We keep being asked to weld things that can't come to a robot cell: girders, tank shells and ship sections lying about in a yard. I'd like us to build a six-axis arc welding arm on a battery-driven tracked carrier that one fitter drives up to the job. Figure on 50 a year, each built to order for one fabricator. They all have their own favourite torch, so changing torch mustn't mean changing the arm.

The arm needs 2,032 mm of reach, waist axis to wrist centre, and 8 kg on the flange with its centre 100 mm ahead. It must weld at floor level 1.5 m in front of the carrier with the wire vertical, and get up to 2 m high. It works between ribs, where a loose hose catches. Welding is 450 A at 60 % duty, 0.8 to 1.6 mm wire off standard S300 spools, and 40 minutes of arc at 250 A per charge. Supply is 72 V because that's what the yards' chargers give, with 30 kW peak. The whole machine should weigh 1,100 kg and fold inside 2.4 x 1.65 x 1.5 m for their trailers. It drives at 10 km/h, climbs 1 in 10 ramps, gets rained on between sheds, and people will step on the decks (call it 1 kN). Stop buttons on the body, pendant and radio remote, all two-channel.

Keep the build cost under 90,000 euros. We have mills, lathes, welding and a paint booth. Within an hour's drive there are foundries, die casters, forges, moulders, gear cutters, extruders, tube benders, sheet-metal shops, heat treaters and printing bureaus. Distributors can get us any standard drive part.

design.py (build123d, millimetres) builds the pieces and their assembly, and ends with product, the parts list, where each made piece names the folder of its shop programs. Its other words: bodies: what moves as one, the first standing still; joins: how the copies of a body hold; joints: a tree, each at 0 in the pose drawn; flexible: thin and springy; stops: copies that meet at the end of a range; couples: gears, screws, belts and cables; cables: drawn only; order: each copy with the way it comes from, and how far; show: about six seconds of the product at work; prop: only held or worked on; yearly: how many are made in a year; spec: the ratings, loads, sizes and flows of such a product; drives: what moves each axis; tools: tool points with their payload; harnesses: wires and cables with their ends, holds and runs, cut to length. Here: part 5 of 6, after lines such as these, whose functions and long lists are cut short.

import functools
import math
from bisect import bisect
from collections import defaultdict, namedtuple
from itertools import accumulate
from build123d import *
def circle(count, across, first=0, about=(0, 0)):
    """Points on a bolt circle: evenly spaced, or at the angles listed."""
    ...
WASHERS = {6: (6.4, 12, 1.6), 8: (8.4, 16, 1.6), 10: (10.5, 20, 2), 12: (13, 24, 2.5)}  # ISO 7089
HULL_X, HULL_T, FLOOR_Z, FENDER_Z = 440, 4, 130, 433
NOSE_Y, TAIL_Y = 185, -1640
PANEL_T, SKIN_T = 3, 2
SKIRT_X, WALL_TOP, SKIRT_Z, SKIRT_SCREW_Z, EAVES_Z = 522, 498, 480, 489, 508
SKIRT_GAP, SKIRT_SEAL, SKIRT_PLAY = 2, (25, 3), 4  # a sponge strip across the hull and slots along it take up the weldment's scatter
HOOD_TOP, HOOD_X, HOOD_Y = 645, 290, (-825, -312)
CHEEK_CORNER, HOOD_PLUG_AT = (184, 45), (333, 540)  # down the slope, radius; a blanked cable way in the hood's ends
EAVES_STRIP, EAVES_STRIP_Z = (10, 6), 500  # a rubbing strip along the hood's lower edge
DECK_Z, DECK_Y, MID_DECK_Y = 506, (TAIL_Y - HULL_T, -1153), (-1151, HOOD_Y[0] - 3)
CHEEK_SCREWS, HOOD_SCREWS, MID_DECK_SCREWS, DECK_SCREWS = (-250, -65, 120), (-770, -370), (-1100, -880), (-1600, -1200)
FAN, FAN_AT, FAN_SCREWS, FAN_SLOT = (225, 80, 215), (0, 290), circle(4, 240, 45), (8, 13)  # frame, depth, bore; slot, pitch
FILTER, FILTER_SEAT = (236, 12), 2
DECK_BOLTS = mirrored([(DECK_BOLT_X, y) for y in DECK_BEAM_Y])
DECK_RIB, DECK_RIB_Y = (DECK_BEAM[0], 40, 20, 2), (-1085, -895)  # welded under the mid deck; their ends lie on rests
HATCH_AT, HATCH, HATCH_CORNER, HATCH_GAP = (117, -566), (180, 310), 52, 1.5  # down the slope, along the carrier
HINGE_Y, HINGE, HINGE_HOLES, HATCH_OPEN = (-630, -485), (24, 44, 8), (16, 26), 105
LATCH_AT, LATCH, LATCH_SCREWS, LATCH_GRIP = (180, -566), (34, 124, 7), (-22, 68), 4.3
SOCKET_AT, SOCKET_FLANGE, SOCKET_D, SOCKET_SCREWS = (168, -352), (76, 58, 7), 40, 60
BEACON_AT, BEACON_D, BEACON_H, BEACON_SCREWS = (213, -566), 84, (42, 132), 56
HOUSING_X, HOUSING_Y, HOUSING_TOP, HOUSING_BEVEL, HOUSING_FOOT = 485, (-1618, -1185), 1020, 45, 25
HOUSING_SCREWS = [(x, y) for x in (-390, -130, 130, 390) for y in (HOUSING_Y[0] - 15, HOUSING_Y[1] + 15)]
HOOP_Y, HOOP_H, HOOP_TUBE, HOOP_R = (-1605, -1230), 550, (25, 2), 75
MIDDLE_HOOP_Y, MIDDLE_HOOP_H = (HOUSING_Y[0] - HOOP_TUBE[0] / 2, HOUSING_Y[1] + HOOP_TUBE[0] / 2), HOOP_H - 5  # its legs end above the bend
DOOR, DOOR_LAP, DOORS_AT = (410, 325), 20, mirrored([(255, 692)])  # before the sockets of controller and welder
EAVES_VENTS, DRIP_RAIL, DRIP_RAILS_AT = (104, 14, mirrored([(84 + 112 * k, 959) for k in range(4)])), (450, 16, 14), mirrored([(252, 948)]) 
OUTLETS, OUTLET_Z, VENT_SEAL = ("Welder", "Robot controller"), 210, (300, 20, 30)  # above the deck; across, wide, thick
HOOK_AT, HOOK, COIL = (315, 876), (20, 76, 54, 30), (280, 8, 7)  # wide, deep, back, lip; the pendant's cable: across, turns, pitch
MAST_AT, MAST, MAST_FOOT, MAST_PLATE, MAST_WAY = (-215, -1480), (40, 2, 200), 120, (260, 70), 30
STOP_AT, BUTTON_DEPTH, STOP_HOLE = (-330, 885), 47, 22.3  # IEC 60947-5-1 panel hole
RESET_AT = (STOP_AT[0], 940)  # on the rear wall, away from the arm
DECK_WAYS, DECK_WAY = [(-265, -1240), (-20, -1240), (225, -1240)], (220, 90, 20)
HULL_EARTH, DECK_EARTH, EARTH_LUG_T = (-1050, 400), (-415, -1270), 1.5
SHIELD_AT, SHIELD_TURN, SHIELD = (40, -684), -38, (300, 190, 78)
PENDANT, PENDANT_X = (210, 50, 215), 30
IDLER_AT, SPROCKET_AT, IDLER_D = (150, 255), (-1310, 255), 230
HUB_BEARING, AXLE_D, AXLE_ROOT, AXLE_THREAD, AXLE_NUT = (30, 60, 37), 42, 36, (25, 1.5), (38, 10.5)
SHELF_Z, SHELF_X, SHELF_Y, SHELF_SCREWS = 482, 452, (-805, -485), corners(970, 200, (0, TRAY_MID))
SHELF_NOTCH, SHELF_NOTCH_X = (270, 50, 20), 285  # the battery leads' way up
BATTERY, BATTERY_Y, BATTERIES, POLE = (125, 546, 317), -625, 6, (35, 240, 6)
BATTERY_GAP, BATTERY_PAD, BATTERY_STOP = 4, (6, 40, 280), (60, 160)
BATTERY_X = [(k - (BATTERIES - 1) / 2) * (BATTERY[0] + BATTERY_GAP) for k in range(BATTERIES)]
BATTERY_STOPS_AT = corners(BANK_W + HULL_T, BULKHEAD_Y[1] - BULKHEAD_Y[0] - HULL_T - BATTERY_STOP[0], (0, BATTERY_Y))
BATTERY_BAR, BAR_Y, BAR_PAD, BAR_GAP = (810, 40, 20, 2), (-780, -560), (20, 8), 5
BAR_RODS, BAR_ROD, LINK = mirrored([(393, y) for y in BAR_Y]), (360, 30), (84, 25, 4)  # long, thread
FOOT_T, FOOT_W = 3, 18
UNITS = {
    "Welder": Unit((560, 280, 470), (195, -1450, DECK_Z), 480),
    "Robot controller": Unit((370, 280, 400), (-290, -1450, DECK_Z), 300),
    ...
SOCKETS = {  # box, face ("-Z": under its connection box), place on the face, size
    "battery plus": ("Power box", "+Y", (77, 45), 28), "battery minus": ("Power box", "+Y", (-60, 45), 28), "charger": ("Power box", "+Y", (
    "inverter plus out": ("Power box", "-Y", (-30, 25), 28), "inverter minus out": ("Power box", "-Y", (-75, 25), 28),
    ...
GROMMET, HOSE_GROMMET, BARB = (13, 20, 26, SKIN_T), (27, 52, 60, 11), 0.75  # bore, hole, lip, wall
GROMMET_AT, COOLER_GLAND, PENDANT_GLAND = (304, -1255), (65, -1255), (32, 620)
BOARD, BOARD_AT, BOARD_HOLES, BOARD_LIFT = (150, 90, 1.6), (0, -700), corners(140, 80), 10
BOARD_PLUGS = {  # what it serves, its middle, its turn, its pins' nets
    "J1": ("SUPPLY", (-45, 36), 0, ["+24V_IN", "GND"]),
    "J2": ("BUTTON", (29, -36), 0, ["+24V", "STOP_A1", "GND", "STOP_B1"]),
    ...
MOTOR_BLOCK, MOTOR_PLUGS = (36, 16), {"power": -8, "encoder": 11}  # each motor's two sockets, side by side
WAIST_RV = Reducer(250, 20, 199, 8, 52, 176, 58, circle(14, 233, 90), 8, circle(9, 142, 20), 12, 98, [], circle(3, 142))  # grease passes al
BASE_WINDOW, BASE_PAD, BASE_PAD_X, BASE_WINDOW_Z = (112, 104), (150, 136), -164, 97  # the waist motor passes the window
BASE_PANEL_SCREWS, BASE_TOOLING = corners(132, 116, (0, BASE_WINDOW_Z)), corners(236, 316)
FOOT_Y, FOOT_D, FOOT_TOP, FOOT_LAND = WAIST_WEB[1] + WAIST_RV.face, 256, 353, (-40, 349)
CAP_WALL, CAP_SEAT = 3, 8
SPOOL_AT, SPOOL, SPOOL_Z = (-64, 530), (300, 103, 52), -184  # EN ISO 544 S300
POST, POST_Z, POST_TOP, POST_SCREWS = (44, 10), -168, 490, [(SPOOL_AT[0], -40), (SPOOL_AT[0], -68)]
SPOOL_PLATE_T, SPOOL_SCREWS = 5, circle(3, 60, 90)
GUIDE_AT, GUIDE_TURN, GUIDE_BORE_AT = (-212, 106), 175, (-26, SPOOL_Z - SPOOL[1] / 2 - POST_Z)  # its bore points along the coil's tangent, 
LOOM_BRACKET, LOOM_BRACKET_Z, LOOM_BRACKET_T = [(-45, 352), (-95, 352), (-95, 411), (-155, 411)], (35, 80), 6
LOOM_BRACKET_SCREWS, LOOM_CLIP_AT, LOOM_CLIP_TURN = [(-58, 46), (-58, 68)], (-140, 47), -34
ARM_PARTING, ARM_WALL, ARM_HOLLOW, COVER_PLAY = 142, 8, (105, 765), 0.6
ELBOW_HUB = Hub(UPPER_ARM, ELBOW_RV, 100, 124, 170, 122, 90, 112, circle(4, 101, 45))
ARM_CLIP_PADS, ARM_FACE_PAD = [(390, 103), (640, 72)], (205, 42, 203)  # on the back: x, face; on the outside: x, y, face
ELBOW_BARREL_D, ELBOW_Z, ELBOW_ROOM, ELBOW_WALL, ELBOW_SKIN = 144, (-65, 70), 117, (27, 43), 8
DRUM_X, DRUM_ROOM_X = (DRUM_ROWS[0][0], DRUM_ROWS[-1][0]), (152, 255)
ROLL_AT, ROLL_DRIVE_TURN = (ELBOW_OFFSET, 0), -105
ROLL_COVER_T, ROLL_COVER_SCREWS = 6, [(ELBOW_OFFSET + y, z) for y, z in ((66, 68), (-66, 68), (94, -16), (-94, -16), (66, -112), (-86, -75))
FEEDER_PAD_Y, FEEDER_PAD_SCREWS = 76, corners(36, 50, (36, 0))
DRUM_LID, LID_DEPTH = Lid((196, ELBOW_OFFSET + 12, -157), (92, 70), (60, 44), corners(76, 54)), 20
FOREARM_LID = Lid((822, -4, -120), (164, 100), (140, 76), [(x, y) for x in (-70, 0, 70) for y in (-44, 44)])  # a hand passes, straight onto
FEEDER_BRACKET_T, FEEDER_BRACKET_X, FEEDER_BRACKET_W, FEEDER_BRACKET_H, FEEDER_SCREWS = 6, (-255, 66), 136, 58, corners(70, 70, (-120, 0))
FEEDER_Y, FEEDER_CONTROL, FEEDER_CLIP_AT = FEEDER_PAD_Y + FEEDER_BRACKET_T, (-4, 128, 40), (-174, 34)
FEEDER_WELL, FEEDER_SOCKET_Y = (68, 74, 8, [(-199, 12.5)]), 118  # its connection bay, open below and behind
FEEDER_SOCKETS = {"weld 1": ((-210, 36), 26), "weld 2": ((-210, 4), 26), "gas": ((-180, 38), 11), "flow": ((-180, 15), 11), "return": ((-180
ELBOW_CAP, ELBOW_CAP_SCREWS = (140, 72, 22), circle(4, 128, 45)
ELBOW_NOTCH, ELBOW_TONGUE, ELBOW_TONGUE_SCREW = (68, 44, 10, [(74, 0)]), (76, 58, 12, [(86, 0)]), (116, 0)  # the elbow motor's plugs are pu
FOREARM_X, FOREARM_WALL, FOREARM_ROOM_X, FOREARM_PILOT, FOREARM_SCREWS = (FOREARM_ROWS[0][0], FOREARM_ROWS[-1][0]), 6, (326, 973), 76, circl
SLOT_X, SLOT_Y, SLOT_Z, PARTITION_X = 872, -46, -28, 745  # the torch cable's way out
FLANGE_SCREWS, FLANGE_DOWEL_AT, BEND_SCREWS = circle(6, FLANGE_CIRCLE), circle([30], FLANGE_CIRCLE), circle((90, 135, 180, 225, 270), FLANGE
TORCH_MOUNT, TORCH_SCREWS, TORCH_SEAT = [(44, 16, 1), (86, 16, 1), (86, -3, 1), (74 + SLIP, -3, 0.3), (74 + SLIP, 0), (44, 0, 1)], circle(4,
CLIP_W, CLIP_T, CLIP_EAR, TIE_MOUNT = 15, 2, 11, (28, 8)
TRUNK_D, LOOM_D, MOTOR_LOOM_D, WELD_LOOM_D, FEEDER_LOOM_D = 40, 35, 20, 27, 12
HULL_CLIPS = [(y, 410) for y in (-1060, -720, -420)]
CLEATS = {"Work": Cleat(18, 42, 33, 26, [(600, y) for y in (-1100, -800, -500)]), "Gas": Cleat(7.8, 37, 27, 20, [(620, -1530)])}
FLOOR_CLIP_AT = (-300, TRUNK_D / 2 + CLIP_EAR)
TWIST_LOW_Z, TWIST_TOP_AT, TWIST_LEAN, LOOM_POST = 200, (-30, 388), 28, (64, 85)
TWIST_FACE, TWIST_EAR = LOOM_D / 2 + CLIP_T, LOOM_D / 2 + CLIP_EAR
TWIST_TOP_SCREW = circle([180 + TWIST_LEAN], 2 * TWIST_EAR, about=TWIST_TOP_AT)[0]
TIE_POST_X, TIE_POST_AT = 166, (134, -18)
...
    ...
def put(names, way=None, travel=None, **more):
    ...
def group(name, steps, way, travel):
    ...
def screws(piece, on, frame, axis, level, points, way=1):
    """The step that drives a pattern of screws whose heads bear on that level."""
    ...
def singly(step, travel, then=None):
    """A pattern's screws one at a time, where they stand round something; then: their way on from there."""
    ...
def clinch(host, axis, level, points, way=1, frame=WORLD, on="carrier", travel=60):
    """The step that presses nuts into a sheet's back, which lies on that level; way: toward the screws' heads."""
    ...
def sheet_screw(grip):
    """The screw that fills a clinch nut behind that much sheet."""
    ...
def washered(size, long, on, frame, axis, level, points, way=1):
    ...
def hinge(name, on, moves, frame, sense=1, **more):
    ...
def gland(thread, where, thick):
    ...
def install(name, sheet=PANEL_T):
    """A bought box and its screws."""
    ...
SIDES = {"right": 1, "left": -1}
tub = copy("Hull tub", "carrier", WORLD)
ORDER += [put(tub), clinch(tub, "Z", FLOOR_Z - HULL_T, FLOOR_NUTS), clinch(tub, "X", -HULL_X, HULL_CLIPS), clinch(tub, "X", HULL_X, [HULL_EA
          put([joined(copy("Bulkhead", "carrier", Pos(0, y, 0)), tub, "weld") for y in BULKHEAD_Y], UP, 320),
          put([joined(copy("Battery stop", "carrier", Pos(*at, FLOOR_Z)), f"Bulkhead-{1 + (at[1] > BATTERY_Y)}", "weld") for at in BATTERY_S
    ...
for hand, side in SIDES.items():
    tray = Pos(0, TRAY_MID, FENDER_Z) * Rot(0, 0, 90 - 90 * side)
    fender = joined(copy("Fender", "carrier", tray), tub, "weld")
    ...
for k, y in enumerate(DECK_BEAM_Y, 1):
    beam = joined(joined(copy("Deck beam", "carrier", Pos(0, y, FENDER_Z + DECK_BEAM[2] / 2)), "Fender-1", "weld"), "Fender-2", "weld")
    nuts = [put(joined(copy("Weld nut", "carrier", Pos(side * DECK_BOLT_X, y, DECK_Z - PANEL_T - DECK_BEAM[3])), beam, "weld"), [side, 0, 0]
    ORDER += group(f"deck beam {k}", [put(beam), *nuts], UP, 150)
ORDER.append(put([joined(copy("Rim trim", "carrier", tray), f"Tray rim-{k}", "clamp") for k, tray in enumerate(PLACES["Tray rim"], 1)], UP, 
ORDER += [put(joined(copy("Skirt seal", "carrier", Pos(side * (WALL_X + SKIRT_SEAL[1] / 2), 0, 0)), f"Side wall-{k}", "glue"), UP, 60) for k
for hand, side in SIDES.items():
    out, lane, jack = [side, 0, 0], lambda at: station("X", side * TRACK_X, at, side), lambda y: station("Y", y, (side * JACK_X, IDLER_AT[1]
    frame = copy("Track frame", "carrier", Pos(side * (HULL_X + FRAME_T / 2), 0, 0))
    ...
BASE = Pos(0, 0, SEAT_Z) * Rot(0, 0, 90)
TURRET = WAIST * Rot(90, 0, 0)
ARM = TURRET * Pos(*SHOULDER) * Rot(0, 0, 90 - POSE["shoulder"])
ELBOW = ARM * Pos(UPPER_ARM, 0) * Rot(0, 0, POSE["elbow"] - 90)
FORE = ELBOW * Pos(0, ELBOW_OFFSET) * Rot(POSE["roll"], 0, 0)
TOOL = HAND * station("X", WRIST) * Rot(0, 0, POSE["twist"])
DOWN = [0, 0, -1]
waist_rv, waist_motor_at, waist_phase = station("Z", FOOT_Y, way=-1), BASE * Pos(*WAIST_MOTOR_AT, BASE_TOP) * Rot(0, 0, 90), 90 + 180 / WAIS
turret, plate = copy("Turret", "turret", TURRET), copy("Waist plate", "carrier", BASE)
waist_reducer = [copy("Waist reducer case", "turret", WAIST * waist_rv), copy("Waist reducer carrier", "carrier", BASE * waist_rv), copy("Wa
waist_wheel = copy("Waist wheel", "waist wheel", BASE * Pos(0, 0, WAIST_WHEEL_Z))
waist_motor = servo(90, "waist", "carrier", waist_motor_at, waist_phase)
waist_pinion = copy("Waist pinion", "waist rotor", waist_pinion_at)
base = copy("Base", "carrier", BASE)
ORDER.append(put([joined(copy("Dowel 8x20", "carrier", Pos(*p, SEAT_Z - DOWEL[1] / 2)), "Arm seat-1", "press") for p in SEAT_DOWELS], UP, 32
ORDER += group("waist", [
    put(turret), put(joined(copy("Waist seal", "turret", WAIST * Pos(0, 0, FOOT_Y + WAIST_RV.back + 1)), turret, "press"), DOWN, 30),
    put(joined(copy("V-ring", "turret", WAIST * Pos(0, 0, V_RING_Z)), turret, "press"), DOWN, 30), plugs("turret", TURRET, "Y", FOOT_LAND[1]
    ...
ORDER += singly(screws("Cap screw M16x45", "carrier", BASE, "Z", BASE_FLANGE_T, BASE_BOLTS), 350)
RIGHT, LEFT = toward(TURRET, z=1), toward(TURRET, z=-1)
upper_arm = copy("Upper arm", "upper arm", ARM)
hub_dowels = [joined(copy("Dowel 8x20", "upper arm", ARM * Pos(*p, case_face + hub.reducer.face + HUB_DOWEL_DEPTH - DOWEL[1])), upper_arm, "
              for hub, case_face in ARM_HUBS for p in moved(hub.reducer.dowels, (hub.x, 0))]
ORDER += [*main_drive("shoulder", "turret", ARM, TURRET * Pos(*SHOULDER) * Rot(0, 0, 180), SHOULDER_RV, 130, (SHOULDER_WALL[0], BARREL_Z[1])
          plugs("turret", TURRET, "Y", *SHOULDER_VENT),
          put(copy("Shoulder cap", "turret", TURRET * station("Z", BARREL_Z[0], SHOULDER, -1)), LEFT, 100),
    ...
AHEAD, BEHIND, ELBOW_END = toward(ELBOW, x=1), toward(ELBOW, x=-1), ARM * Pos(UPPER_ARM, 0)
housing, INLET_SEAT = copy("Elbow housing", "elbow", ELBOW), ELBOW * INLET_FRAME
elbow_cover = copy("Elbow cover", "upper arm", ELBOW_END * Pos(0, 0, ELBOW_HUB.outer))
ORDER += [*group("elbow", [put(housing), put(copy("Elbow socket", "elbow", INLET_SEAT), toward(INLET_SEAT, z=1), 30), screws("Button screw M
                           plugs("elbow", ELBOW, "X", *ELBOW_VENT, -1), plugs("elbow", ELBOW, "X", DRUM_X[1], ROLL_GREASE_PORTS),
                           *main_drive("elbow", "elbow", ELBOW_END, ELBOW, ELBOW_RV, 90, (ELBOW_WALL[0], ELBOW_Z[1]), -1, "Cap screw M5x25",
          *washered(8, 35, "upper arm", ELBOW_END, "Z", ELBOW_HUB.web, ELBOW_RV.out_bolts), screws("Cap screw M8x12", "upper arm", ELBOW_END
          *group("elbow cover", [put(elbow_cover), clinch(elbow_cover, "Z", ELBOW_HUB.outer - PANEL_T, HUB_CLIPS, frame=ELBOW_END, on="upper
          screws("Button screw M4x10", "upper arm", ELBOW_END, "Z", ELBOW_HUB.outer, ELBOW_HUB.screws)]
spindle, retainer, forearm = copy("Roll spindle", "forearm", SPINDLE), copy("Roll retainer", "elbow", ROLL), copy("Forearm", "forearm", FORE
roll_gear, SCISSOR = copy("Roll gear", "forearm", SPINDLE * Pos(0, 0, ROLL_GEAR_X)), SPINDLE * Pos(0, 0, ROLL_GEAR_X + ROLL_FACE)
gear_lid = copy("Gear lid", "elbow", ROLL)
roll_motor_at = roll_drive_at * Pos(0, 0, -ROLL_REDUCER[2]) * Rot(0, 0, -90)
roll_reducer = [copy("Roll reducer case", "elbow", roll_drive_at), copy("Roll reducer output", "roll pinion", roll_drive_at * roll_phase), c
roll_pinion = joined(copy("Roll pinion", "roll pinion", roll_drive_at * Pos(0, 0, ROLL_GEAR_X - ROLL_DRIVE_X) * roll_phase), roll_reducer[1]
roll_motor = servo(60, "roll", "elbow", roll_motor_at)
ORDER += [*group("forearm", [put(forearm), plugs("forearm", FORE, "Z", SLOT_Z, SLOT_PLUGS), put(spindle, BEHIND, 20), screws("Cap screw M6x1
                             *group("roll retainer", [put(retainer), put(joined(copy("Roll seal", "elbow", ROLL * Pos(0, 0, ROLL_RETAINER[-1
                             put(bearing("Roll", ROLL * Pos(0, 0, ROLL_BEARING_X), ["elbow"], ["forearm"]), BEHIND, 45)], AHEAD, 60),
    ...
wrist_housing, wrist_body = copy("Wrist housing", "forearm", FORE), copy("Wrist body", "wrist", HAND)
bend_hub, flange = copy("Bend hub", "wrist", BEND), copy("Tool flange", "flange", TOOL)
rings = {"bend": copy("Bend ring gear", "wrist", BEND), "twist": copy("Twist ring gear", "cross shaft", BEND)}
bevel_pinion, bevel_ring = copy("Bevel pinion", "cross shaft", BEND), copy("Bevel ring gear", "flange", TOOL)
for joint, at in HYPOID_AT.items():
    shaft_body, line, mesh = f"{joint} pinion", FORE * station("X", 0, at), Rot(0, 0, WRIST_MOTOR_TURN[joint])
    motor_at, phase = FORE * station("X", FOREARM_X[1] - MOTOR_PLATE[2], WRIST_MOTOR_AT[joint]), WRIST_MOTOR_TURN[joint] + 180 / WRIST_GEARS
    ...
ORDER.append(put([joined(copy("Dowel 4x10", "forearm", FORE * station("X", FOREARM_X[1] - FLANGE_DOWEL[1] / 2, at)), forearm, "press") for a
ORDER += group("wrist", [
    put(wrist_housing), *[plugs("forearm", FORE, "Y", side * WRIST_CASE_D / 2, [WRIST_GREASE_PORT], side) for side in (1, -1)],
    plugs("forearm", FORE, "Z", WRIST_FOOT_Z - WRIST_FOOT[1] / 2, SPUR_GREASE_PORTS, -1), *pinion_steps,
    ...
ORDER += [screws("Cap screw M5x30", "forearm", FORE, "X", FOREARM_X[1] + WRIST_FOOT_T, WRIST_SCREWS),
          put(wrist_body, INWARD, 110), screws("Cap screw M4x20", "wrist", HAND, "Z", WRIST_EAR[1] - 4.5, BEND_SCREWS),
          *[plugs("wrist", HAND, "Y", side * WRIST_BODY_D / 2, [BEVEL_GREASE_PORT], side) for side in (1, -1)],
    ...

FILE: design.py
# the elbow's covers and plug
ORDER += [put(copy("Elbow cap", "elbow", ELBOW * station("Z", ELBOW_Z[0], way=-1)), LEFT, 100), screws("Cap screw M4x16", "elbow", ELBOW, "Z", ELBOW_Z[0] - CAP_SEAT, [*ELBOW_CAP_SCREWS, ELBOW_TONGUE_SCREW], -1),
          put(copy("Roll cover", "elbow", ELBOW), BEHIND, 220), screws("Button screw M4x12", "elbow", ELBOW, "X", DRUM_X[0] - ROLL_COVER_T, ROLL_COVER_SCREWS, -1),
          put(joined(copy("Hose grommet", "elbow", ELBOW * station("X", DRUM_X[0] - HOSE_GROMMET[3], ROLL_AT, -1)), "Roll cover-1", "snap"), BEHIND, 220)]
for name, on, frame, lid in (("Access lid", "elbow", ELBOW, DRUM_LID), ("Forearm lid", "forearm", FORE, FOREARM_LID)):
    lid_at = frame * station("Z", lid.at[2], lid.at[:2], -1)
    ORDER += [put(copy(name, on, lid_at), toward(lid_at, z=1), 20), screws("Button screw M4x8", on, lid_at, "Z", PANEL_T, lid.screws)]
ORDER.append(put(joined(copy("Elbow plug", "elbow", INLET_SEAT), "Elbow socket-1", "press"), toward(INLET_SEAT, z=1), 20))  # held by its own latch

# torch and feeder; the base's panel, once the loom is plugged to the waist motor; the spool
torch = [copy(name, "flange", TOOL) for name in ("Collision sensor", "Torch body", "Torch neck")] + [copy(name, "flange", TOOL * NECK_END) for name in ("Contact tip", "Gas nozzle")]
SPOOL_FACE, ABOVE = TURRET * Pos(*SPOOL_AT, POST_Z), toward(ELBOW, y=1)
SPOOL_AXIS, GUIDE = TURRET * station("Z", SPOOL_Z, SPOOL_AT, -1), SPOOL_FACE * Pos(*GUIDE_AT) * Rot(0, 0, GUIDE_TURN)
post, spool_hub = copy("Spool post", "turret", TURRET), [copy("Spool spindle", "turret", TURRET * station("Z", POST_Z, SPOOL_AT, -1)), copy("Spool hub", "spool", SPOOL_AXIS)]
hinge("spool", "turret", "spool", SPOOL_AXIS * Pos(0, 0, SPOOL[1] / 2), holds_by=spool_hub)
ORDER += [put(copy("Torch mount", "flange", TOOL), toward(TOOL, z=1), 20), screws("Cap screw M4x16", "flange", TOOL, "Z", 10, FLANGE_SCREWS),
          put(torch, toward(TOOL, z=1), 20), screws("Cap screw M4x16", "flange", TOOL, "Z", TORCH_SEAT + 8, TORCH_SCREWS),
          *group("feeder", [put(copy("Feeder bracket", "elbow", ELBOW)), put([copy(name, "elbow", ELBOW) for name in ("Feeder", "Feeder door", "Feeder catch", "Feeder inlet")], ABOVE, 20),
                            screws("Cap screw M6x16", "elbow", ELBOW, "Y", FEEDER_PAD_Y, FEEDER_SCREWS, -1)], ABOVE, 300),
          screws("Cap screw M6x16", "elbow", ELBOW, "Y", FEEDER_Y, FEEDER_PAD_SCREWS),
          put(copy("Base panel", "carrier", BASE * Pos(BASE_PAD_X, 0, 0)), path=[[0, -80, 0], [0, 0, 400]]),
          *singly(screws("Button screw M5x10", "carrier", BASE, "X", BASE_PAD_X - PANEL_T, BASE_PANEL_SCREWS, -1), 80, [0, 0, 400]),
          *group("spool bracket", [put(post), put(joined(copy("Spool plate", "turret", SPOOL_FACE), post, "weld"), RIGHT, 160),
                                   put(spool_hub, LEFT, 20),
                                   screws("Cap screw M8x20", "turret", SPOOL_FACE, "Z", SPOOL_PLATE_T, ORIGIN), screws("Cap screw M6x12", "turret", SPOOL_FACE, "Z", SPOOL_PLATE_T, SPOOL_SCREWS),
                                   put(copy("Wire guide", "turret", GUIDE), LEFT, 20), screws("Cap screw M6x12", "turret", SPOOL_FACE, "Z", SPOOL_PLATE_T, GUIDE_SCREWS)], UP, 220),
          screws("Cap screw M8x20", "turret", TURRET, "Y", FOOT_LAND[1] + POST[1], POST_SCREWS),
          put([copy(name, "spool", SPOOL_AXIS) for name in ("Spool", "Wire coil")], LEFT, 120),
          put(copy("Spool nut", "spool", SPOOL_AXIS * Pos(0, 0, SPOOL[1])), LEFT, 25)]


def skirt_screws(along, thick, sides=(1, -1)):
    return [screws(sheet_screw(thick + SKIRT_GAP + HULL_T), "carrier", WORLD, "X", side * (SKIRT_X + thick), [(y, SKIRT_SCREW_Z) for y in along], side) for side in sides]


# batteries and the electric shelf
POLE_Z, POLE_Y = FLOOR_Z + BATTERY[2] + POLE[2], BATTERY_Y + POLE[1]
BOARD_FRAME = Pos(*BOARD_AT, SHELF_Z + BOARD_LIFT)
FAN_SEAT, shelf = station("Y", TAIL_Y, FAN_AT), copy("Shelf", "carrier", WORLD)
LINKS_AT = [Pos(x + (BATTERY[0] + BATTERY_GAP) / 2, POLE_Y, POLE_Z) for x in BATTERY_X[:-1]]
links = [copy("Battery link" if at.position.X else "Battery fuse", "carrier", at) for at in LINKS_AT]
hinge("fan", "carrier", "fan", FAN_SEAT * Pos(0, 0, FAN[1] / 2))
BAR_TOP, battery_steps = FLOOR_Z + BATTERY[2] + BAR_GAP + BATTERY_BAR[2], []
for k, x in enumerate(BATTERY_X, 1):
    block = copy("Battery", "carrier", Pos(x, BATTERY_Y, FLOOR_Z))
    pads = [put([joined(copy("Battery pad", "carrier", Pos(x + side * (BATTERY[0] + BATTERY_PAD[0]) / 2, y, FLOOR_Z + 15)), block, "glue") for _, y in BATTERY_STOPS_AT[1:3]], [side, 0, 0], 20)
            for side in ((1, -1) if k == 1 else (1,))]
    battery_steps += group(f"battery {k}", [put(block), *pads], UP, 450)
battery_steps.append(put([copy("Battery rod", "carrier", Pos(*p, FLOOR_Z - HULL_T - 5)) for p in BAR_RODS], UP, 450))
for k, y in enumerate(BAR_Y, 1):
    bar = copy("Battery bar", "carrier", Pos(0, y, BAR_TOP - BATTERY_BAR[2] / 2))
    battery_steps += group(f"battery bar {k}", [put(bar), put(joined(copy("Bar pad", "carrier", Pos(0, y, BAR_TOP - BATTERY_BAR[2])), bar, "glue"), DOWN, 20)], UP, 130)
ORDER += [put([copy("Fan frame", "carrier", FAN_SEAT), copy("Fan impeller", "fan", FAN_SEAT)], path=[[0, 130, 0], [0, 0, 400]]),
          put(copy("Fan filter", "carrier", station("Y", TAIL_Y - HULL_T, FAN_AT, -1)), [0, -1, 0], 20), screws("Button screw M4x12", "carrier", FAN_SEAT, "Z", -HULL_T - FILTER_SEAT, FAN_SCREWS, -1),
          *battery_steps, put([copy("Washer M6", "carrier", Pos(*p, BAR_TOP)) for p in BAR_RODS], UP, 130),
          put([copy("Lock nut M6", "carrier", Pos(*p, BAR_TOP + WASHERS[6][2])) for p in BAR_RODS], UP, 130),
          put(links, UP, 130), screws("Cap screw M8x20", "carrier", WORLD, "Z", POLE_Z + LINK[2], [(x + k * POLE[0], POLE_Y) for x in BATTERY_X for k in (-1, 1)][1:-1]),
          put([joined(copy("Link boot", "carrier", at), link, "press") for at, link in zip(LINKS_AT, links)], UP, 130),
          put(copy("Inverter", "carrier", Pos(*UNITS["Inverter"].at)), UP, 400), put(copy("Air duct", "carrier", Pos(0, 0, FLOOR_Z)), UP, 400),
          *singly(screws(sheet_screw(FOOT_T + HULL_T), "carrier", WORLD, "Z", FLOOR_Z + FOOT_T, footprint("Inverter")[:2]), 500),
          *singly(screws(sheet_screw(SKIN_T + FOOT_T + HULL_T), "carrier", WORLD, "Z", FLOOR_Z + FOOT_T + SKIN_T, DUCT_SCREWS), 500),
          *group("shelf", [put(shelf), clinch(shelf, "Z", SHELF_Z - PANEL_T, SHELF_NUTS),
                           put(joined(copy("Edge trim", "carrier", Pos(SHELF_NOTCH_X, SHELF_Y[1] - SHELF_NOTCH[1], SHELF_Z - PANEL_T / 2)), shelf, "clamp"), [0, 1, 0], 70)], UP, 150),
          screws(sheet_screw(2 * PANEL_T), "carrier", WORLD, "Z", FENDER_Z + PANEL_T, SHELF_SCREWS),
          *install("Power box"), *install("Traction drive"), *install("Converter"),
          put([copy("Board pillar", "carrier", Pos(*p, SHELF_Z)) for p in moved(BOARD_HOLES, BOARD_AT)], UP, 100),
          put(copy("Safety board", "carrier", BOARD_FRAME), UP, 100), screws("Cap screw M3x8", "carrier", BOARD_FRAME, "Z", BOARD[2], BOARD_HOLES)]

# the decks and the housing
deck, mid_deck, shell = (copy(name, "carrier", WORLD) for name in ("Rear deck", "Mid deck", "Housing"))
STOP, PENDANT_WAY, RESET = station("Y", HOUSING_Y[1], STOP_AT), station("Y", HOUSING_Y[1], PENDANT_GLAND), station("Y", HOUSING_Y[0], RESET_AT, -1)
HOSE_WAY, COOLER_WAY, MAST_SEAT = (Pos(*at, HOUSING_TOP) for at in (GROMMET_AT, COOLER_GLAND, MAST_AT))
radio, housing_sides = UNITS["Radio receiver"], []
mast_foot = joined(copy("Mast foot", "carrier", MAST_SEAT), shell, "weld")
mast = joined(copy("Mast", "carrier", MAST_SEAT * Pos(0, 0, HULL_T)), mast_foot, "weld")
mast_plate = joined(copy("Mast plate", "carrier", Pos(*radio.at)), mast, "weld")
for name, side in (("Welder panel", 1), ("Vent panel", -1)):
    panel = joined(copy(name, "carrier", Pos(side * (HOUSING_X - SKIN_T / 2), 0, 0)), shell, "weld")
    hoop = joined(copy("Guard hoop", "carrier", Pos(side * (HOUSING_X + HOOP_TUBE[0] / 2), HOOP_Y[0], DECK_Z)), panel, "weld")
    housing_sides += [put(panel, [side, 0, 0], 20), put(hoop, [side, 0, 0], 20)]
ORDER += [*group("deck", [put(deck), clinch(deck, "Z", DECK_Z - PANEL_T, DECK_NUTS), put([joined(copy("Edge strip", "carrier", Pos(*at, DECK_Z)), deck, "snap") for at in DECK_WAYS], UP, 15)], UP, 60),
          *washered(8, 20, "carrier", WORLD, "Z", DECK_Z, DECK_BOLTS),
          *skirt_screws(DECK_SCREWS, PANEL_T), *install("Welder"), *install("Robot controller"),
          *group("housing", [put(shell), clinch(shell, "Z", HOUSING_TOP - SKIN_T, ROOF_NUTS, travel=540), clinch(shell, "Y", HOUSING_Y[1] - SKIN_T, DOOR_NUTS), *housing_sides,
                             put(joined(copy("Middle hoop", "carrier", Pos(0, MIDDLE_HOOP_Y[0], DECK_Z + HOOP_H - MIDDLE_HOOP_H)), shell, "weld"), UP, 560),
                             put(joined(copy("Cable hook", "carrier", Pos(HOOK_AT[0], HOUSING_Y[1], HOOK_AT[1])), shell, "weld"), [0, 1, 0], 40), put(mast_foot, UP, 60), put(mast, UP, 60),
                             *group("mast plate", [put(mast_plate), clinch(mast_plate, "Z", -PANEL_T, feet(radio), frame=Pos(*radio.at))], UP, 20),
                             put([joined(copy("Drip rail", "carrier", Pos(x, HOUSING_Y[1], z)), shell, "weld") for x, z in DRIP_RAILS_AT], [0, 1, 0], 100),
                             put([joined(copy("Vent seal", "carrier", station("Y", HOUSING_Y[0] + SKIN_T, (UNITS[name].at[0], DECK_Z + OUTLET_Z))), shell, "glue") for name in OUTLETS], DOWN, 400),
                             put(joined(copy("Grommet", "carrier", HOSE_WAY), shell, "snap"), UP, 15), *gland(16, COOLER_WAY, SKIN_T), *gland(16, PENDANT_WAY, SKIN_T),
                             put(copy("Stop button", "carrier", STOP), [0, 1, 0], 80), put(copy("Stop button nut", "carrier", STOP * Pos(0, 0, -SKIN_T)), [0, -1, 0], 60),
                             put(copy("Reset button", "carrier", RESET), [0, -1, 0], 80), put(copy("Stop button nut", "carrier", RESET * Pos(0, 0, -SKIN_T)), [0, 1, 0], 60)], UP, 580),
          screws(sheet_screw(SKIN_T + PANEL_T), "carrier", WORLD, "Z", DECK_Z + SKIN_T, HOUSING_SCREWS[::2]),
          *singly(screws(sheet_screw(SKIN_T + PANEL_T), "carrier", WORLD, "Z", DECK_Z + SKIN_T, HOUSING_SCREWS[1::2]), 18, [0, 150, 550]),
          *install("Torch cooler", SKIN_T), *install("Radio receiver"),
          put([copy("Service door", "carrier", station("Y", HOUSING_Y[1], at)) for at in DOORS_AT], [0, 1, 0], 100),
          screws(sheet_screw(2 * SKIN_T), "carrier", WORLD, "Y", HOUSING_Y[1] + SKIN_T, DOOR_NUTS),
          {"group": "mid deck", "steps": [put(mid_deck), put([joined(copy("Deck rib", "carrier", Pos(0, y, DECK_Z - PANEL_T - DECK_RIB[2] / 2)), mid_deck, "weld") for y in DECK_RIB_Y], DOWN, 40)]},
          put("@mid deck", path=[[0, 0, 28], [1300, 0, 0]]), *skirt_screws(MID_DECK_SCREWS, PANEL_T)]

# the nose and the hood
for hand, side in SIDES.items():
    ORDER += [put(copy(f"{hand.capitalize()} cheek", "carrier", WORLD), path=[[0, 0, 28], [side * 400, 0, 0]]), *skirt_screws(CHEEK_SCREWS, SKIN_T, [side])]
hood, hatch = copy("Hood", "carrier", WORLD), copy("Hatch", "hatch", HOOD_SLOPE)
hood_ends = [joined(copy("Hood end", "carrier", Pos(0, y + k * SKIN_T / 2, 0)), hood, "weld") for y, k in zip(HOOD_Y, (1, -1))]
hatch_stop = joined(copy("Hatch stop", "carrier", HOOD_SLOPE * Pos(HATCH_AT[0] + HATCH[0] / 2 + 6, HATCH_AT[1], -SKIN_T)), hood, "weld")
LATCH_SEAT, SOCKET_SEAT, BEACON, OFF_SLOPE = HOOD_SLOPE * Pos(*LATCH_AT), HOOD_SLOPE * Pos(*SOCKET_AT), Pos(*BEACON_AT, HOOD_TOP), toward(HOOD_SLOPE, z=1)
hinges = [[copy("Hinge leaf", "carrier", HOOD_SLOPE * Pos(HINGE_X, y)), copy("Hinge flap", "hatch", HOOD_SLOPE * Pos(HINGE_X, y))] for y in HINGE_Y]
latch = [copy("Latch body", "hatch", LATCH_SEAT), copy("Latch handle", "latch", LATCH_SEAT)]
hinge("hatch", "carrier", "hatch", HOOD_SLOPE * station("Y", HINGE_Y[0], (HINGE_X, HINGE[2]), -1), range=[0, HATCH_OPEN], after={"latch": 90}, holds_by=hinges[0])
hinge("latch", "hatch", "latch", LATCH_SEAT, holds_by=latch)

ORDER += group("hood", [
    put(hood), put(hood_ends, DOWN, 200), put(hatch_stop, toward(HOOD_SLOPE, z=-1), 100),
    put(joined(copy("Pendant holder", "carrier", Pos(PENDANT_X, HOOD_Y[0], DECK_Z + 30)), hood_ends[0], "weld"), [0, -1, 0], 20),
    *[put(joined(copy("Core plug", "carrier", station("Y", y, HOOD_PLUG_AT, way)), end, "press"), [0, way, 0], 20) for end, y, way in zip(hood_ends, HOOD_Y, (-1, 1))],
    *[put(joined(copy("Eaves strip", "carrier", Pos(side * (SKIRT_X + SKIN_T), sum(HOOD_Y) / 2, EAVES_STRIP_Z) * Rot(0, 0, 90 - 90 * side)), hood, "glue"), [side, 0, 0], 20) for side in SIDES.values()],
    put(hatch, OFF_SLOPE, 30), put(latch, OFF_SLOPE, 30, turn={"at": point(LATCH_SEAT), "axis": OFF_SLOPE, "angle": -90}),
    screws("Button screw M4x8", "hatch", HOOD_SLOPE, "Z", -SKIN_T, LATCH_HOLES, -1),
    *[put(pair, OFF_SLOPE, 30) for pair in hinges], screws("Button screw M4x8", "carrier", HOOD_SLOPE, "Z", -SKIN_T, hinge_holes(-1), -1),
    screws("Button screw M4x8", "hatch", HOOD_SLOPE, "Z", -SKIN_T, hinge_holes(1), -1),
    put(copy("Charging socket", "carrier", SOCKET_SEAT), OFF_SLOPE, 40), screws("Button screw M4x8", "carrier", SOCKET_SEAT, "Z", -SKIN_T, circle(2, SOCKET_SCREWS), -1),
    put([copy(name, "carrier", BEACON) for name in ("Beacon base", "Beacon lens")], UP, 30), screws("Button screw M4x8", "carrier", BEACON, "Z", -SKIN_T, circle(3, BEACON_SCREWS), -1)], UP, 120)
ORDER += [*skirt_screws(HOOD_SCREWS, SKIN_T),
          put(joined(copy("Pendant", "carrier", Pos(PENDANT_X, HOOD_Y[0] - PENDANT[1] / 2 - 3, DECK_Z)), mid_deck, "rests"), UP, 150),
          put(joined(copy("Hand shield", "carrier", Pos(*SHIELD_AT, HOOD_TOP) * Rot(0, 0, SHIELD_TURN)), hood, "rests"), UP, 150)]

# ---------------------------------------------------------------- wiring
HARNESSES = []
COLOURS = ["brown", "blue", "white", "black", "grey", "pink", "violet", "orange", "red", "yellow"]


def plug(on, frame, by, **more):
    return {"on": on, "by": by, "at": point(frame), "out": toward(frame, z=1), "row": toward(frame, x=1), **more}


def port(name, by, **more):
    unit = SOCKETS[name][0]
    return plug(f"{unit}-1", Pos(*UNITS[unit].at) * unit_socket(name), by, **more)


def header(ref, **more):
    return {"board": "Safety board-1", "ref": ref, "keyed": "coding pins", **more}


def breakout(frame, at, along):
    return {"at": point(frame, *at), "along": toward(frame, *along)}


def gripped(by, frame):
    return {"by": by, **breakout(frame, (0, 0, 6), UP)}


def fit_after(name, *steps):
    order, k = next((order, k) for order in (ORDER, *(step["steps"] for step in ORDER if "steps" in step)) for k, step in enumerate(order) if name in step.get("put", ()))
    order[k + 1:k + 1] = steps


def clip(bore, on, where, long=10, travel=30):
    """A P-clip and its screw."""
    name, (x, z) = copy(f"Cable clip {bore}", on, where), clip_eye(bore)
    fit_after("@feeder", put(name, toward(where, z=1), travel), *singly(screws(f"Button screw M6x{long}", on, where, "Z", CLIP_T, ORIGIN), travel))
    return {"by": name, "at": point(where, x, 0, z), "along": toward(where, y=1)}


def cleats(kind):
    """Two-screw clamps that take a trailing line's pull."""
    c, holds = CLEATS[kind], {}
    for k, at in enumerate(c.at, 1):
        name = copy(f"{kind} cleat", "carrier", where := Pos(*at, FENDER_Z))
        fit_after("@hood", put(name, UP, 150), screws(f"Cap screw M6x{5 * math.ceil((c.high + 7) / 5)}", "carrier", where, "Z", c.high, circle(2, c.screws)))
        holds[f"tray {k}"] = {"by": name, **breakout(where, (0, 0, c.high / 2), (0, 1, 0))}
    return holds


def tie(host, where, across, on="carrier", after=None):
    """A tie mount stuck on the host, for a bundle of that size."""
    name = joined(copy("Tie mount", on, where), host, "glue")
    fit_after(after or host, put(name, toward(where, z=1), 150))
    return {"tie": name, "at": point(where, 0, 0, TIE_MOUNT[1] + across / 2 + 0.2), "along": toward(where, y=1)}


def cable(kind, start, end, nets, amps, first=(1, 1), **more):
    """Its cores go to the pins from first onward, at both ends."""
    return {"kind": kind, "from": start, "to": end, **more,
            "cores": [[net, str(first[0] + k), str(first[1] + k), "green-yellow" if net == "PE" else COLOURS[k], *amps[k:k + 1]] for k, net in enumerate(nets)]}


def harness(name, after, ends, runs, holds=None, wires=(), cables=()):
    HARNESSES.append({"name": name, "after": after, "ends": ends, "holds": holds or {}, "runs": runs, "wires": list(wires), "cables": list(cables)})


def lead(name, after, start, end, way, kind=None, nets=(), amps=(), holds=None, wires=(), dressed=False, **more):
    """A harness from one end to the other: one cable, or single wires."""
    harness(name, after, {"a": start, "b": end}, [{"via": ["a", *way, "b"], **({"cover": "ties"} if kind and wires else {}), **({"dressed": True} if dressed else {})}], holds,
            [[net, f"a.{k}", f"b.{k}", *rest] for k, (net, *rest) in enumerate(wires, 1)],
            [cable(kind, "a", "b", nets, amps, (len(wires) + 1,) * 2, **more)] if kind else [])


SERVO_CABLES = {  # mm2, amps, the motor's power plug
    "J1": (1.0, 6, "Mini-Fit 2x3"), "J2": (2.5, 13, "M17 6"), "J3": (0.75, 5, "Mini-Fit 2x3"), "J4": (0.34, 2, "Micro-Fit 2x3"), "J5": (0.25, 1, "Micro-Fit 2x3"), "J6": (0.25, 1, "Micro-Fit 2x3")}


def servo_plugs(axis, on, frame, **more):
    """A motor's power plug, and the screened plug of its encoder."""
    kinds = {"power": SERVO_CABLES[axis][2], "encoder": "M8 4"}
    return {f"{axis} {use}": plug(on, frame * Pos(x, 0, 0), kinds[use], **more) for use, x in MOTOR_PLUGS.items()}


def servo_cables(start, axes, through=()):
    """A power and brake cable and an encoder cable for each axis, on ten pins in turn: to its motor, or, for the axes in through, to the elbow plug. The screens are bonded to the plugs' shells."""
    cables = []
    for k, axis in enumerate(axes):
        size, amps, _ = SERVO_CABLES[axis]
        motor, brake, encoder = {"U": amps, "V": amps, "W": amps, "PE": 0}, {"BRAKE": 0.5, "BRAKE0": 0.5}, {"5V": 0.15, "0V": 0.15, "DATA+": 0.02, "DATA-": 0.02}
        power = [("power", size, motor | brake, 1)] if size <= 1 else [("power", size, motor, 1), ("power", 0.5, brake, 5)]  # two thin cables twist better than a thick one
        for use, mm2, cores, first in [*power, ("encoder", 0.14, encoder, 7)]:
            end, pin = ("elbow", 10 * through.index(axis) + first) if axis in through else (f"{axis} {use}", first % 6)
            nets = [net if net == "PE" else f"{axis}_{net}" for net in cores]
            cables.append(cable(f"{len(cores)}x{mm2} screened robot cable", start, end, nets, list(cores.values()), (10 * k + first, pin)))
    return cables


def unjacketed(cables):
    """Cables too thick to twist in J1 lose jacket and screen there, and go through as loose fine-stranded cores; the earth cores join the screens across."""
    wires, lengths = [], []
    for whole in cables:
        size = float(whole["kind"].split()[0].partition("x")[2])
        if size <= 0.14 or whole["to"] == "J1 power":
            lengths.append(whole)
            continue
        cores = [(str(pin), *core) for pin, core in enumerate(whole["cores"], len(wires) + 1)]
        wires += [[net, f"under J1.{pin}", f"over J1.{pin}", f"{size} mm2 {colour} flex 600 V", *amps] for pin, net, _, _, colour, *amps in cores]
        lengths += [{**whole, "to": "under J1", "cores": [[net, start, pin, *rest] for pin, net, start, _, *rest in cores]},
                    {**whole, "from": "over J1", "cores": [[net, pin, end, *rest] for pin, net, _, end, *rest in cores]}]
    return wires, lengths


def servo_runs(start, axis, lengths, way=()):
    return [[start, long, *way, f"{axis} {use}"] for use, long in zip(MOTOR_PLUGS, lengths)]


def led(frame, *spots):
    return [point(frame, *spot) for spot in spots]


# the arm's loom: along the hull, under the seat, up through J1, round the shoulder and up the back of the upper arm
PAST_ELBOW = ("J3", "J4", "J5", "J6")
LOOSE_CORES, ARM_CABLES = unjacketed([
    *servo_cables("controller", SERVO_CABLES, PAST_ELBOW),
    cable("4x0.14 screened robot cable", "controller", "feeder", ["CRASH_A1", "CRASH_A2", "CRASH_B1", "CRASH_B2"], [0.02] * 4, (61, 8)),
    cable("7x0.75 robot cable", "drive", "feeder", ["FEED+", "FEED-", "TACHO_15V", "TACHO_0V", "TACHO_A", "TACHO_B", "ARC_SENSE"], [5, 5, 0.05, 0.05])])
# 500 A at 60 % duty is 390 A without end, on six leads thin enough to twist in J1; three are crimped into each of the two ferrules at either end
WELD_LEADS = [["WELD", f"welder.{k}", f"weld {k}.1", "16 mm2 black silicone flex", 65] for k in (1, 2) for _ in range(3)]
# gas and water pass J1 in thinner hoses, joined in by reducing barbs
HOSES = [{"kind": f"black PU hose {d}x{d - 2}", "d": d, "from": a, "to": b} for start, end in (("valve", "gas"), ("pump", "flow"), ("tank", "return"))
         for d, a, b in ((6, start, "under J1"), (5, "under J1", "over J1"), (6, "over J1", end))]
TURRET_CLIP = TURRET * station("Y", LOOM_BRACKET[-1][1] + LOOM_BRACKET_T / 2, LOOM_CLIP_AT) * Rot(0, 0, LOOM_CLIP_TURN)
harness("Arm loom", "@feeder", {
    "controller": port("arm", "heavy-duty 64", amps=16, fitted_in_place=True, after="Robot controller-1"), "welder": port("weld", "screw", after="Welder-1"), "drive": port("feeder control", "M17 7", after="Welder-1"),
    "valve": port("gas", "fitting", after="Welder-1"), "pump": port("flow", "fitting", after="Torch cooler-1"), "tank": port("return", "fitting", after="Torch cooler-1"),
    **servo_plugs("J1", "Motor 90 stator-1", waist_motor_at * motor_socket(90)), **servo_plugs("J2", "Motor 130 stator-1", PLACES["Motor 130 stator"][0] * motor_socket(130)),
    "elbow": plug("Elbow socket-1", INLET_SEAT * station("Y", 42, (0, 28)), "push-pull 40", drawn="Elbow plug-1", amps=7.5, mm2=0.75, exit=RIGHT),
    "under J1": {"by": "strip", **breakout(WORLD, (-170, 0, FLOOR_Z + clip_eye(TRUNK_D)[1]), (1, 0, 0))},
    "over J1": {"by": "strip", "body": "turret", **breakout(TURRET_CLIP, (clip_eye(TRUNK_D)[0], 22, clip_eye(TRUNK_D)[1]), (0, 1, 0))},
    "feeder": plug("Feeder-1", ELBOW * station("X", FEEDER_CONTROL[0], FEEDER_CONTROL[1:]), "push-pull 11", mm2=0.75),
    **{name: plug("Feeder-1", ELBOW * station("Y", FEEDER_SOCKET_Y, at, -1), "screw" if "weld" in name else "fitting") for name, (at, _) in FEEDER_SOCKETS.items()}},
    [["pump", 140, "roof"], ["tank", 140, "roof"], ["roof", 535, [365, -1262, 900], [365, -1262, 760], "deck"], ["welder", 230, "deck"], ["drive", 175, "deck"], ["valve", 235, "deck"],
     {"via": ["deck", 785, [170, -1262, 425], [-150, -1262, 425], "root"], "cover": "ties"}, {"via": ["controller", 395, [-325, -1255, 520], "root"], "cover": "braid"},
     {"via": ["root", 107, "hull 1", 345, "hull 2", 305, "hull 3", 605, [-410, -250, 360], [-410, -110, 315], [-400, -30, 240], [-365, 0, 172], "floor"], "cover": "ties"},
     *servo_runs("floor", "J1", (590, 500), led(BASE, (35, 110, -95), (60, 40, 0), (62, 100, 75))),
     ["floor", 130, "under J1"], {"via": ["under J1", 200, "twist low"], "cover": "ties"}, ["twist low", 458, *led(BASE, (0, 0, 100), (0, 0, 290)), "twist top", 107, "over J1"], ["over J1", 22, "turret"],
     *servo_runs("turret", "J2", (345, 300), led(TURRET, (-170, 480, 85), (-160, 495, 25), (-115, 465, 0))),
     {"via": ["turret", 640, *led(TURRET, (-125, 410, 170), (-60, 385, 236), (37, 382, 236), (87, 437, 236), (62, 494, 236)), "arm 1", 220, "arm 2", 258, "arm 3"], "cover": "ties"},
     {"via": ["arm 3", 150, "stay", 615, *led(ELBOW, (-90, -190, 130), (-160, -175, 70), (-200, -95, 45)), "bracket"], "cover": "sleeve"},
     *(["bracket", long, name] for name, long in zip(FEEDER_SOCKETS, (87, 99, 90, 100, 110))),
     {"via": ["arm 3", 225, *led(ARM, (760, 80, 180)), "hub 1", 470, *led(ELBOW, (190, 20, 170), (250, 20, 110)), "elbow"], "cover": "ties"},
     ["arm 3", 300, *led(ARM, (820, 90, 176)), "hub 2", 400, *led(ELBOW, (80, 70, 150), (100, 125, 90)), "feeder"]],
    {"roof": {"by": "Grommet-1", "at": point(HOSE_WAY, 0, 0, -1), "along": UP}, "deck": breakout(WORLD, (240, -1258, 560), UP), "root": breakout(WORLD, (-390, -1160, 395), (-0.5, 1, -0.2)),
     **{f"hull {k}": clip(TRUNK_D, "carrier", station("X", HULL_T - HULL_X, at) * Rot(0, 0, -90)) for k, at in enumerate(HULL_CLIPS, 1)},
     "floor": clip(TRUNK_D, "carrier", Pos(*FLOOR_CLIP_AT, FLOOR_Z) * Rot(0, 0, -90)),
     "twist low": clip(LOOM_D, "carrier", Location(Plane((TWIST_FACE, -TWIST_EAR, TWIST_LOW_Z), (0, 1, 0), (-1, 0, 0))), 8, 250),
     "twist top": clip(LOOM_D, "turret", TURRET * Pos(*TWIST_TOP_SCREW, TWIST_FACE) * Rot(0, 0, TWIST_LEAN) * Rot(180, 0, 0), 8),
     "turret": clip(TRUNK_D, "turret", TURRET_CLIP, 8),
     "arm 1": clip(LOOM_D, "upper arm", ARM * Pos(*ARM_FACE_PAD) * Rot(0, 0, 110)),
     **{f"arm {k}": clip(LOOM_D, "upper arm", ARM * station("Y", face, (x, ARM_PARTING)) * Rot(0, 0, -90)) for k, (x, face) in enumerate(ARM_CLIP_PADS, 2)},
     "stay": clip(WELD_LOOM_D, "upper arm", ELBOW_END * station("Z", ELBOW_HUB.outer, STAY_TIP, -1) * Rot(0, 0, 195), 8),
     "hub 1": clip(MOTOR_LOOM_D, "upper arm", ELBOW_END * Pos(*HUB_CLIPS[0], ELBOW_HUB.outer + STAY_T) * Rot(0, 0, 180), 16),
     "hub 2": clip(FEEDER_LOOM_D, "upper arm", ELBOW_END * Pos(*HUB_CLIPS[1], ELBOW_HUB.outer + STAY_T), 16),
     "bracket": clip(WELD_LOOM_D, "elbow", ELBOW * station("Z", FEEDER_BRACKET_W / 2 - FEEDER_BRACKET_T, FEEDER_CLIP_AT, -1) * Rot(0, 0, 180), 8)},
    WELD_LEADS + LOOSE_CORES, ARM_CABLES + HOSES)
fit_after("@feeder", put(copy("Loom stay", "upper arm", ELBOW_END * Pos(0, 0, ELBOW_HUB.outer)), RIGHT, 20))

# inside the elbow housing, and through J4 to the wrist's motors
harness("Elbow", "Elbow socket-1", {
    "inlet": plug("Elbow socket-1", INLET_SEAT * station("Z", -6, way=-1), "mould"),
    **servo_plugs("J3", "Motor 90 stator-2", PLACES["Motor 90 stator"][1] * motor_socket(90)), **servo_plugs("J4", roll_motor[0], roll_motor_at * motor_socket(60)),
    **servo_plugs("J5", "Motor 40 encoder-1", PLACES["Motor 40 encoder"][0] * motor_socket(40), keyed="coded inserts", after="@wrist"),
    **servo_plugs("J6", "Motor 40 encoder-2", PLACES["Motor 40 encoder"][1] * motor_socket(40), keyed="coded inserts", after="@wrist")},
    [*servo_runs("inlet", "J3", (180, 155), led(ELBOW, (165, 55, -8), (120, 35, -25))), ["inlet", 112, *led(ELBOW, (178, 70, -3)), "post"],
     *servo_runs("post", "J4", (230, 215), led(ELBOW, (172, 215, -42), (170, 255, -80))), ["post", 655, *led(FORE, (208, -12, -11), (320, -12, -11), (620, -10, -25)), "partition"],
     *servo_runs("partition", "J5", (100, 90)), *servo_runs("partition", "J6", (105, 80))],
    {"post": {"tie": "Roll cover-1", **breakout(ELBOW, (TIE_POST_X + 8.3, *TIE_POST_AT), (0, 1, 0))},
     "partition": tie(forearm, FORE * station("Z", SLOT_Z - FOREARM_WALL, (PARTITION_X + 23, FOREARM_LID.at[1]), -1) * Rot(0, 0, 90), 13, "forearm")},
    cables=servo_cables("inlet", PAST_ELBOW))


def bank_tie(x, across):
    """A tie near the batteries' rear edge, which keeps a cable under the mid deck's rib."""
    block = min(range(BATTERIES), key=lambda k: abs(BATTERY_X[k] - x))
    return tie(f"Battery-{block + 1}", Pos(x, BATTERY_Y - 250, FLOOR_Z + BATTERY[2]), across)


# 72 V
WIRED = "Safety board-1"
END_POLES = [Pos(side * (BATTERY_X[-1] + POLE[0]), POLE_Y, POLE_Z) for side in (1, -1)]
for pole in END_POLES:
    pole_screw = screws("Cap screw M8x20", "carrier", pole, "Z", LINK[2], ORIGIN)
    fit_after(WIRED, pole_screw, put(joined(copy("Pole cap", "carrier", pole), *pole_screw["put"], "press"), UP, 160))
lead("Battery plus", WIRED, {"on": "Battery-6", "by": "ring M8", "mm2": 120, "amps": 350, "at": point(END_POLES[0]), "out": [0, -1, 0], "row": UP}, port("battery plus", "screw"), [192], wires=[["+72V", "120 mm2 red silicone flex", 310]])
lead("Battery minus", WIRED, {"on": "Battery-1", "by": "ring M8", "mm2": 120, "amps": 350, "at": point(END_POLES[1]), "out": [0, -1, 0], "row": UP}, port("battery minus", "screw"), [208, "tie 1", 262, "tie 2", 230],
     holds={f"tie {k}": tie(f"Battery-{n + 1}", Pos(BATTERY_X[n], POLE_Y - 67, FLOOR_Z + BATTERY[2]) * Rot(0, 0, 90), 17) for k, n in ((1, 1), (2, 3))}, wires=[["0V", "120 mm2 black silicone flex", 310]])
for pole, net, colour, x in (("plus", "+72V_INVERTER", "red", 230), ("minus", "0V", "black", 190)):
    lead(f"Inverter {pole}", WIRED, port(f"inverter {pole} out", "screw"), port(f"inverter {pole}", "screw"), [175, "tie", 167],
         holds={"tie": bank_tie(x, 17)}, wires=[[net, f"120 mm2 {colour} silicone flex", 280]])
lead("Traction supply", WIRED, port("traction out", "SB175"), port("traction in", "SB175"), [220], wires=[["+72V_LIVE", "50 mm2 red silicone flex", 110], ["0V", "50 mm2 black silicone flex", 110]])
lead("Converter supply", WIRED, port("converter out", "Mini-Fit 2"), port("converter in", "Mini-Fit 2"), [110], "2x1.0 cable", ["+72V", "0V"], [2.5] * 2)
for k, (hand, x, way) in enumerate((("right", -210, [720, [-60, -1010, 420], [190, -1075, 410], [220, -1170, 400]]), ("left", -320, [445, [-250, -1130, 405]])), 1):
    lead(f"{hand.capitalize()} motor", WIRED, port(f"{hand} drive", "screw"), plug(f"Gearmotor case-{k}", station("Y", SPROCKET_AT[0] + 35, (SIDES[hand] * 221, 354)), "screw"), [170, "tie", *way],
         "6x0.5 screened cable", ["BRAKE", "BRAKE0", "ENCODER_5V", "ENCODER_0V", "ENCODER_A", "ENCODER_B"], [1, 1, 0.1, 0.1], {"tie": bank_tie(x, 20)},
         [[phase, f"25 mm2 {colour} flex", 55] for phase, colour in zip("UVW", ("brown", "black", "grey"))])
lead("Charger", WIRED, port("charger", "screw"), plug("Charging socket-1", SOCKET_SEAT * station("Z", -18, way=-1), "screw"), [295, [350, -440, 510]], "2x6 cable", ["+72V", "0V"], [30] * 2)

# 400 V and the field bus
PHASES = ["L1", "L2", "L3", "PE"]
lead("Welder supply", "Robot controller-1", port("welder out", "screw", after=WIRED), port("welder in", "screw"), [450, [135, -1225, 520]], "4x10 cable", PHASES, [26] * 3)
lead("Controller supply", "Robot controller-1", port("controller out", "screw", after=WIRED), port("controller in", "screw"), [445, [-178, -1222, 520]], "4x2.5 cable", PHASES, [11] * 3)
lead("Cooler supply", "Torch cooler-1", port("cooler out", "screw", after=WIRED), port("cooler in", "screw"), [720, [50, -1225, 520], [20, -1255, 860], "roof", 135], "4x0.75 cable", PHASES, [0.6] * 3,
     {"roof": gripped("Gland M16-1", COOLER_WAY)})
lead("Fan supply", WIRED, port("fan out", "screw"), plug("Fan frame-1", FAN_SEAT * Pos(95, 95, FAN[1]), "lead"), [205, "tie", 225], "4x0.75 cable", PHASES, [0.2] * 3,
     {"tie": tie(tub, Pos(0, -1380, FLOOR_Z), 7, after="Inverter-1")})
for name, face, out, after, size, long in (("Inverter", station("X", HULL_X - HULL_T, HULL_EARTH, -1), DOWN, WIRED, 10, 190), ("Controller", Pos(*DECK_EARTH, DECK_Z), [0, 1, 0], "Robot controller-1", 6, 135)):
    fit_after(after, stud := screws("Button screw M6x10", "carrier", face, "Z", EARTH_LUG_T, ORIGIN))  # the paint is masked under the lug
    lead(f"{name} earth", after, port(f"{name.lower()} earth", "screw"), {"on": stud["put"][0], "by": "ring M6", "at": point(face), "out": out, "row": toward(face, z=1)}, [long],
         wires=[["PE", f"{size} mm2 green-yellow flex"]])
lead("Field bus", "Robot controller-1", port("controller bus", "RJ45"), port("welder bus", "RJ45"), [415, [-20, -1278, 660]], "Cat6 cable", d=6)
lead("Arc stop", "Robot controller-1", port("arc stop out", "M12 4"), port("arc stop in", "M12 4"), [525, [-20, -1296, 610]], "4x0.34 cable", ["ARC_A1", "ARC_A2", "ARC_B1", "ARC_B2"], [0.02] * 4)

# 24 V and the stop circuit
def control(ref, after, end, way, kind, amps, holds=None):
    title, *_, nets = BOARD_PLUGS[ref]
    lead(f"Board to {title.lower()}", after, header(ref), end, way, kind, nets, amps, holds)


control("J1", WIRED, port("24 V", "Mini-Fit 2"), [200, [-38, -610, 590]], "2x0.75 cable", [1] * 2)
control("J5", WIRED, port("coil", "Micro-Fit 2x3"), [120, [95, -688, 552]], "6x0.5 cable", [0.3, 0.3, 0.6, 0.2, 0.1, 0.2])
control("J7", WIRED, port("traction control", "Micro-Fit 2x2"), [110, [-100, -696, 552]], "4x0.25 screened cable", [0.1] * 2)
control("J6", WIRED, plug("Beacon base-1", BEACON * station("Z", -8, way=-1), "lead"), [330, [60, -640, 590], [150, -560, 570]], "2x0.5 cable", [0.2] * 2)
control("J4", WIRED, port("controller stop", "M12 12", after="Robot controller-1"), [250, [-52, -785, 560], "tie", 675, [-212, -1200, 470]], "10x0.25 cable", [0.1] * 10, {"tie": bank_tie(-70, 7)})
control("J2", WIRED, plug("Stop button-1", STOP * station("Z", -BUTTON_DEPTH, way=-1), "screw"), [245, [31, -780, 560], "tie", 1110, [-20, -1225, 500], [-60, -1255, 820], [-130, -1260, 905], [-270, -1280, 900]], "4x0.5 cable", [0.1] * 4,
        {"tie": bank_tie(31, 6)})
control("J8", WIRED, plug("Reset button-1", RESET * station("Z", -BUTTON_DEPTH, way=-1), "screw"), [245, [60, -785, 560], "tie", 1265, [15, -1235, 500], [-45, -1295, 830], [-125, -1300, 925], [-300, -1440, 930]],
        "3x0.5 cable", [0.1] * 3, {"tie": bank_tie(76, 6)})
control("J3", WIRED, plug("Radio receiver-1", station("Z", UNITS["Radio receiver"].at[2], MAST_AT, -1), "M12 8"), [280, [-8, -780, 560], "tie", 1295, [-100, -1225, 500], [-120, -1235, 860], [-160, -1330, 945], [-205, -1430, 950], [*MAST_AT, 1030]],
        "8x0.25 screened cable", [0.1] * 6, {"tie": bank_tie(-25, 7)})

# the pendant's 8 m of cable, which let the operator stand outside the arm's reach, hang coiled on the hook
COIL_AT = (HOOK_AT[0], HOOK_AT[1] + 8 - COIL[0] / 2)
COILED = [[round(x, 1), round(HOUSING_Y[1] + 13 + COIL[2] * k / 12, 1), round(z, 1)] for k, (x, z) in enumerate(circle(range(-90, 360 * COIL[1] - 150, 30), COIL[0], about=COIL_AT))]
lead("Pendant", "Pendant-1", port("pendant", "M17 12", fitted_in_place=True, after="Robot controller-1"), plug("Pendant-1", PLACES["Pendant"][0] * station("X", PENDANT[0] / 2, (0, 140)), "lead"),
     [420, [-200, -1262, 600], [-30, -1268, 600], "wall", 7610, [70, -1115, 612], [150, -1140, 602], [240, -1170, 600], *COILED, [178, -1110, 660], [205, -1060, 565], [260, -980, 525], [295, -900, 565], [245, -855, 640]],
     "12x0.14 pendant cable", holds={"wall": gripped("Gland M16-2", PENDANT_WAY)}, dressed=True)

# the work lead lies in the right-hand tray and trails off to the job
lead("Work lead", "Pendant-1", port("work", "screw"), {"by": "open", "at": [1104, 507, 380], "out": [-0.2, -0.85, -0.5]},
     [395, [590, -1300, 520], "tray 1", 305, "tray 2", 305, "tray 3", 1305, [605, -340, 450], [662, -123, 490], [730, 60, 505], [800, 190, 430], [956, 293, 300], [1040, 420, 310]],
     holds=cleats("Work"), wires=[["WORK", "150 mm2 black silicone flex", 390]])

# shielding gas comes from a cylinder that stands by, through a hose that trails off the tail
lead("Gas supply", "Pendant-1", port("gas in", "fitting"), {"by": "open", "at": [620, -1850, 6], "out": [0, 1, 0]}, [305, [580, -1450, 560], [615, -1450, 480], "tray 1", 750, [620, -1643, 502], [620, -1710, 400], [620, -1720, 120]],
     "black PU hose 8x6", d=8, holds=cleats("Gas"))


def copies(piece, shape):
    return [place * shape for place in PLACES[piece]]


if __name__ == "__main__":
    assembly = Compound(children=[
        *copies("Hull tub", make_hull_tub()),  # Hull tub
        *copies("Clinch nut", make_clinch_nut()),  # Clinch nut
        *copies("Bulkhead", make_bulkhead()),  # Bulkhead
        *copies("Seat beam", make_seat_beam()),  # Seat beam
        *copies("Arm seat", make_arm_seat()),  # Arm seat
        *copies("Front plate", make_front_plate()),  # Front plate
        *copies("Tail plate", make_tail_plate()),  # Tail plate
        *copies("Fender", make_fender()),  # Fender
        *copies("Side wall", make_side_wall()),  # Side wall
        *copies("Tray rim", make_tray_rim()),  # Tray rim
        *copies("Deck beam", make_deck_beam()),  # Deck beam
        *copies("Track frame", make_track_frame()),  # Track frame
        *copies("Wheel axle", make_wheel_axle()),  # Wheel axle
        *copies("Tension lug", make_tension_lug()),  # Tension lug
        *copies("Guard post", make_guard_post()),  # Guard post
        *copies("Idler slider", make_idler_slider()),  # Idler slider
        *copies("Idler axle", make_idler_axle()),  # Idler axle
        *copies("Gearmotor case", make_gearmotor_case()),  # Gearmotor case
        *copies("Gearmotor hub", make_gearmotor_hub()),  # Gearmotor hub
        *copies("Sprocket", make_sprocket()),  # Sprocket
        *copies("Cap screw M12x16", make_cap_screw(12, 16)),  # Cap screw M12x16
        *copies("Cap screw M10x30", make_cap_screw(10, 30)),  # Cap screw M10x30
        *copies("Cap screw M10x35", make_cap_screw(10, 35)),  # Cap screw M10x35
        *copies("Washer M12", make_washer(*WASHERS[12])),  # Washer M12
        *copies("Cap screw M12x35", make_cap_screw(12, 35)),  # Cap screw M12x35
        *copies("Nut M12", make_nut(12, 18, 10.8)),  # Nut M12
        *copies("Road wheel", make_road_wheel()),  # Road wheel
        *copies("Hub bearing outer ring", make_bearing_ring(HUB_BEARING, outer=True)),  # Hub bearing outer ring
        *copies("Hub bearing inner ring", make_bearing_ring(HUB_BEARING, outer=False)),  # Hub bearing inner ring
        *copies("Circlip", make_circlip()),  # Circlip
        *copies("Axle nut", make_axle_nut()),  # Axle nut
        *copies("Idler", make_idler()),  # Idler
        *copies("Track", make_track()),  # Track
        *copies("Track guard", make_track_guard()),  # Track guard
        *copies("Cap screw M8x20", make_cap_screw(8, 20)),  # Cap screw M8x20
        *copies("Turret", make_turret()),  # Turret
        *copies("Waist plate", make_waist_plate()),  # Waist plate
        *copies("Waist reducer case", make_reducer_case(WAIST_RV)),  # Waist reducer case
        *copies("Waist reducer carrier", make_reducer_carrier(WAIST_RV)),  # Waist reducer carrier
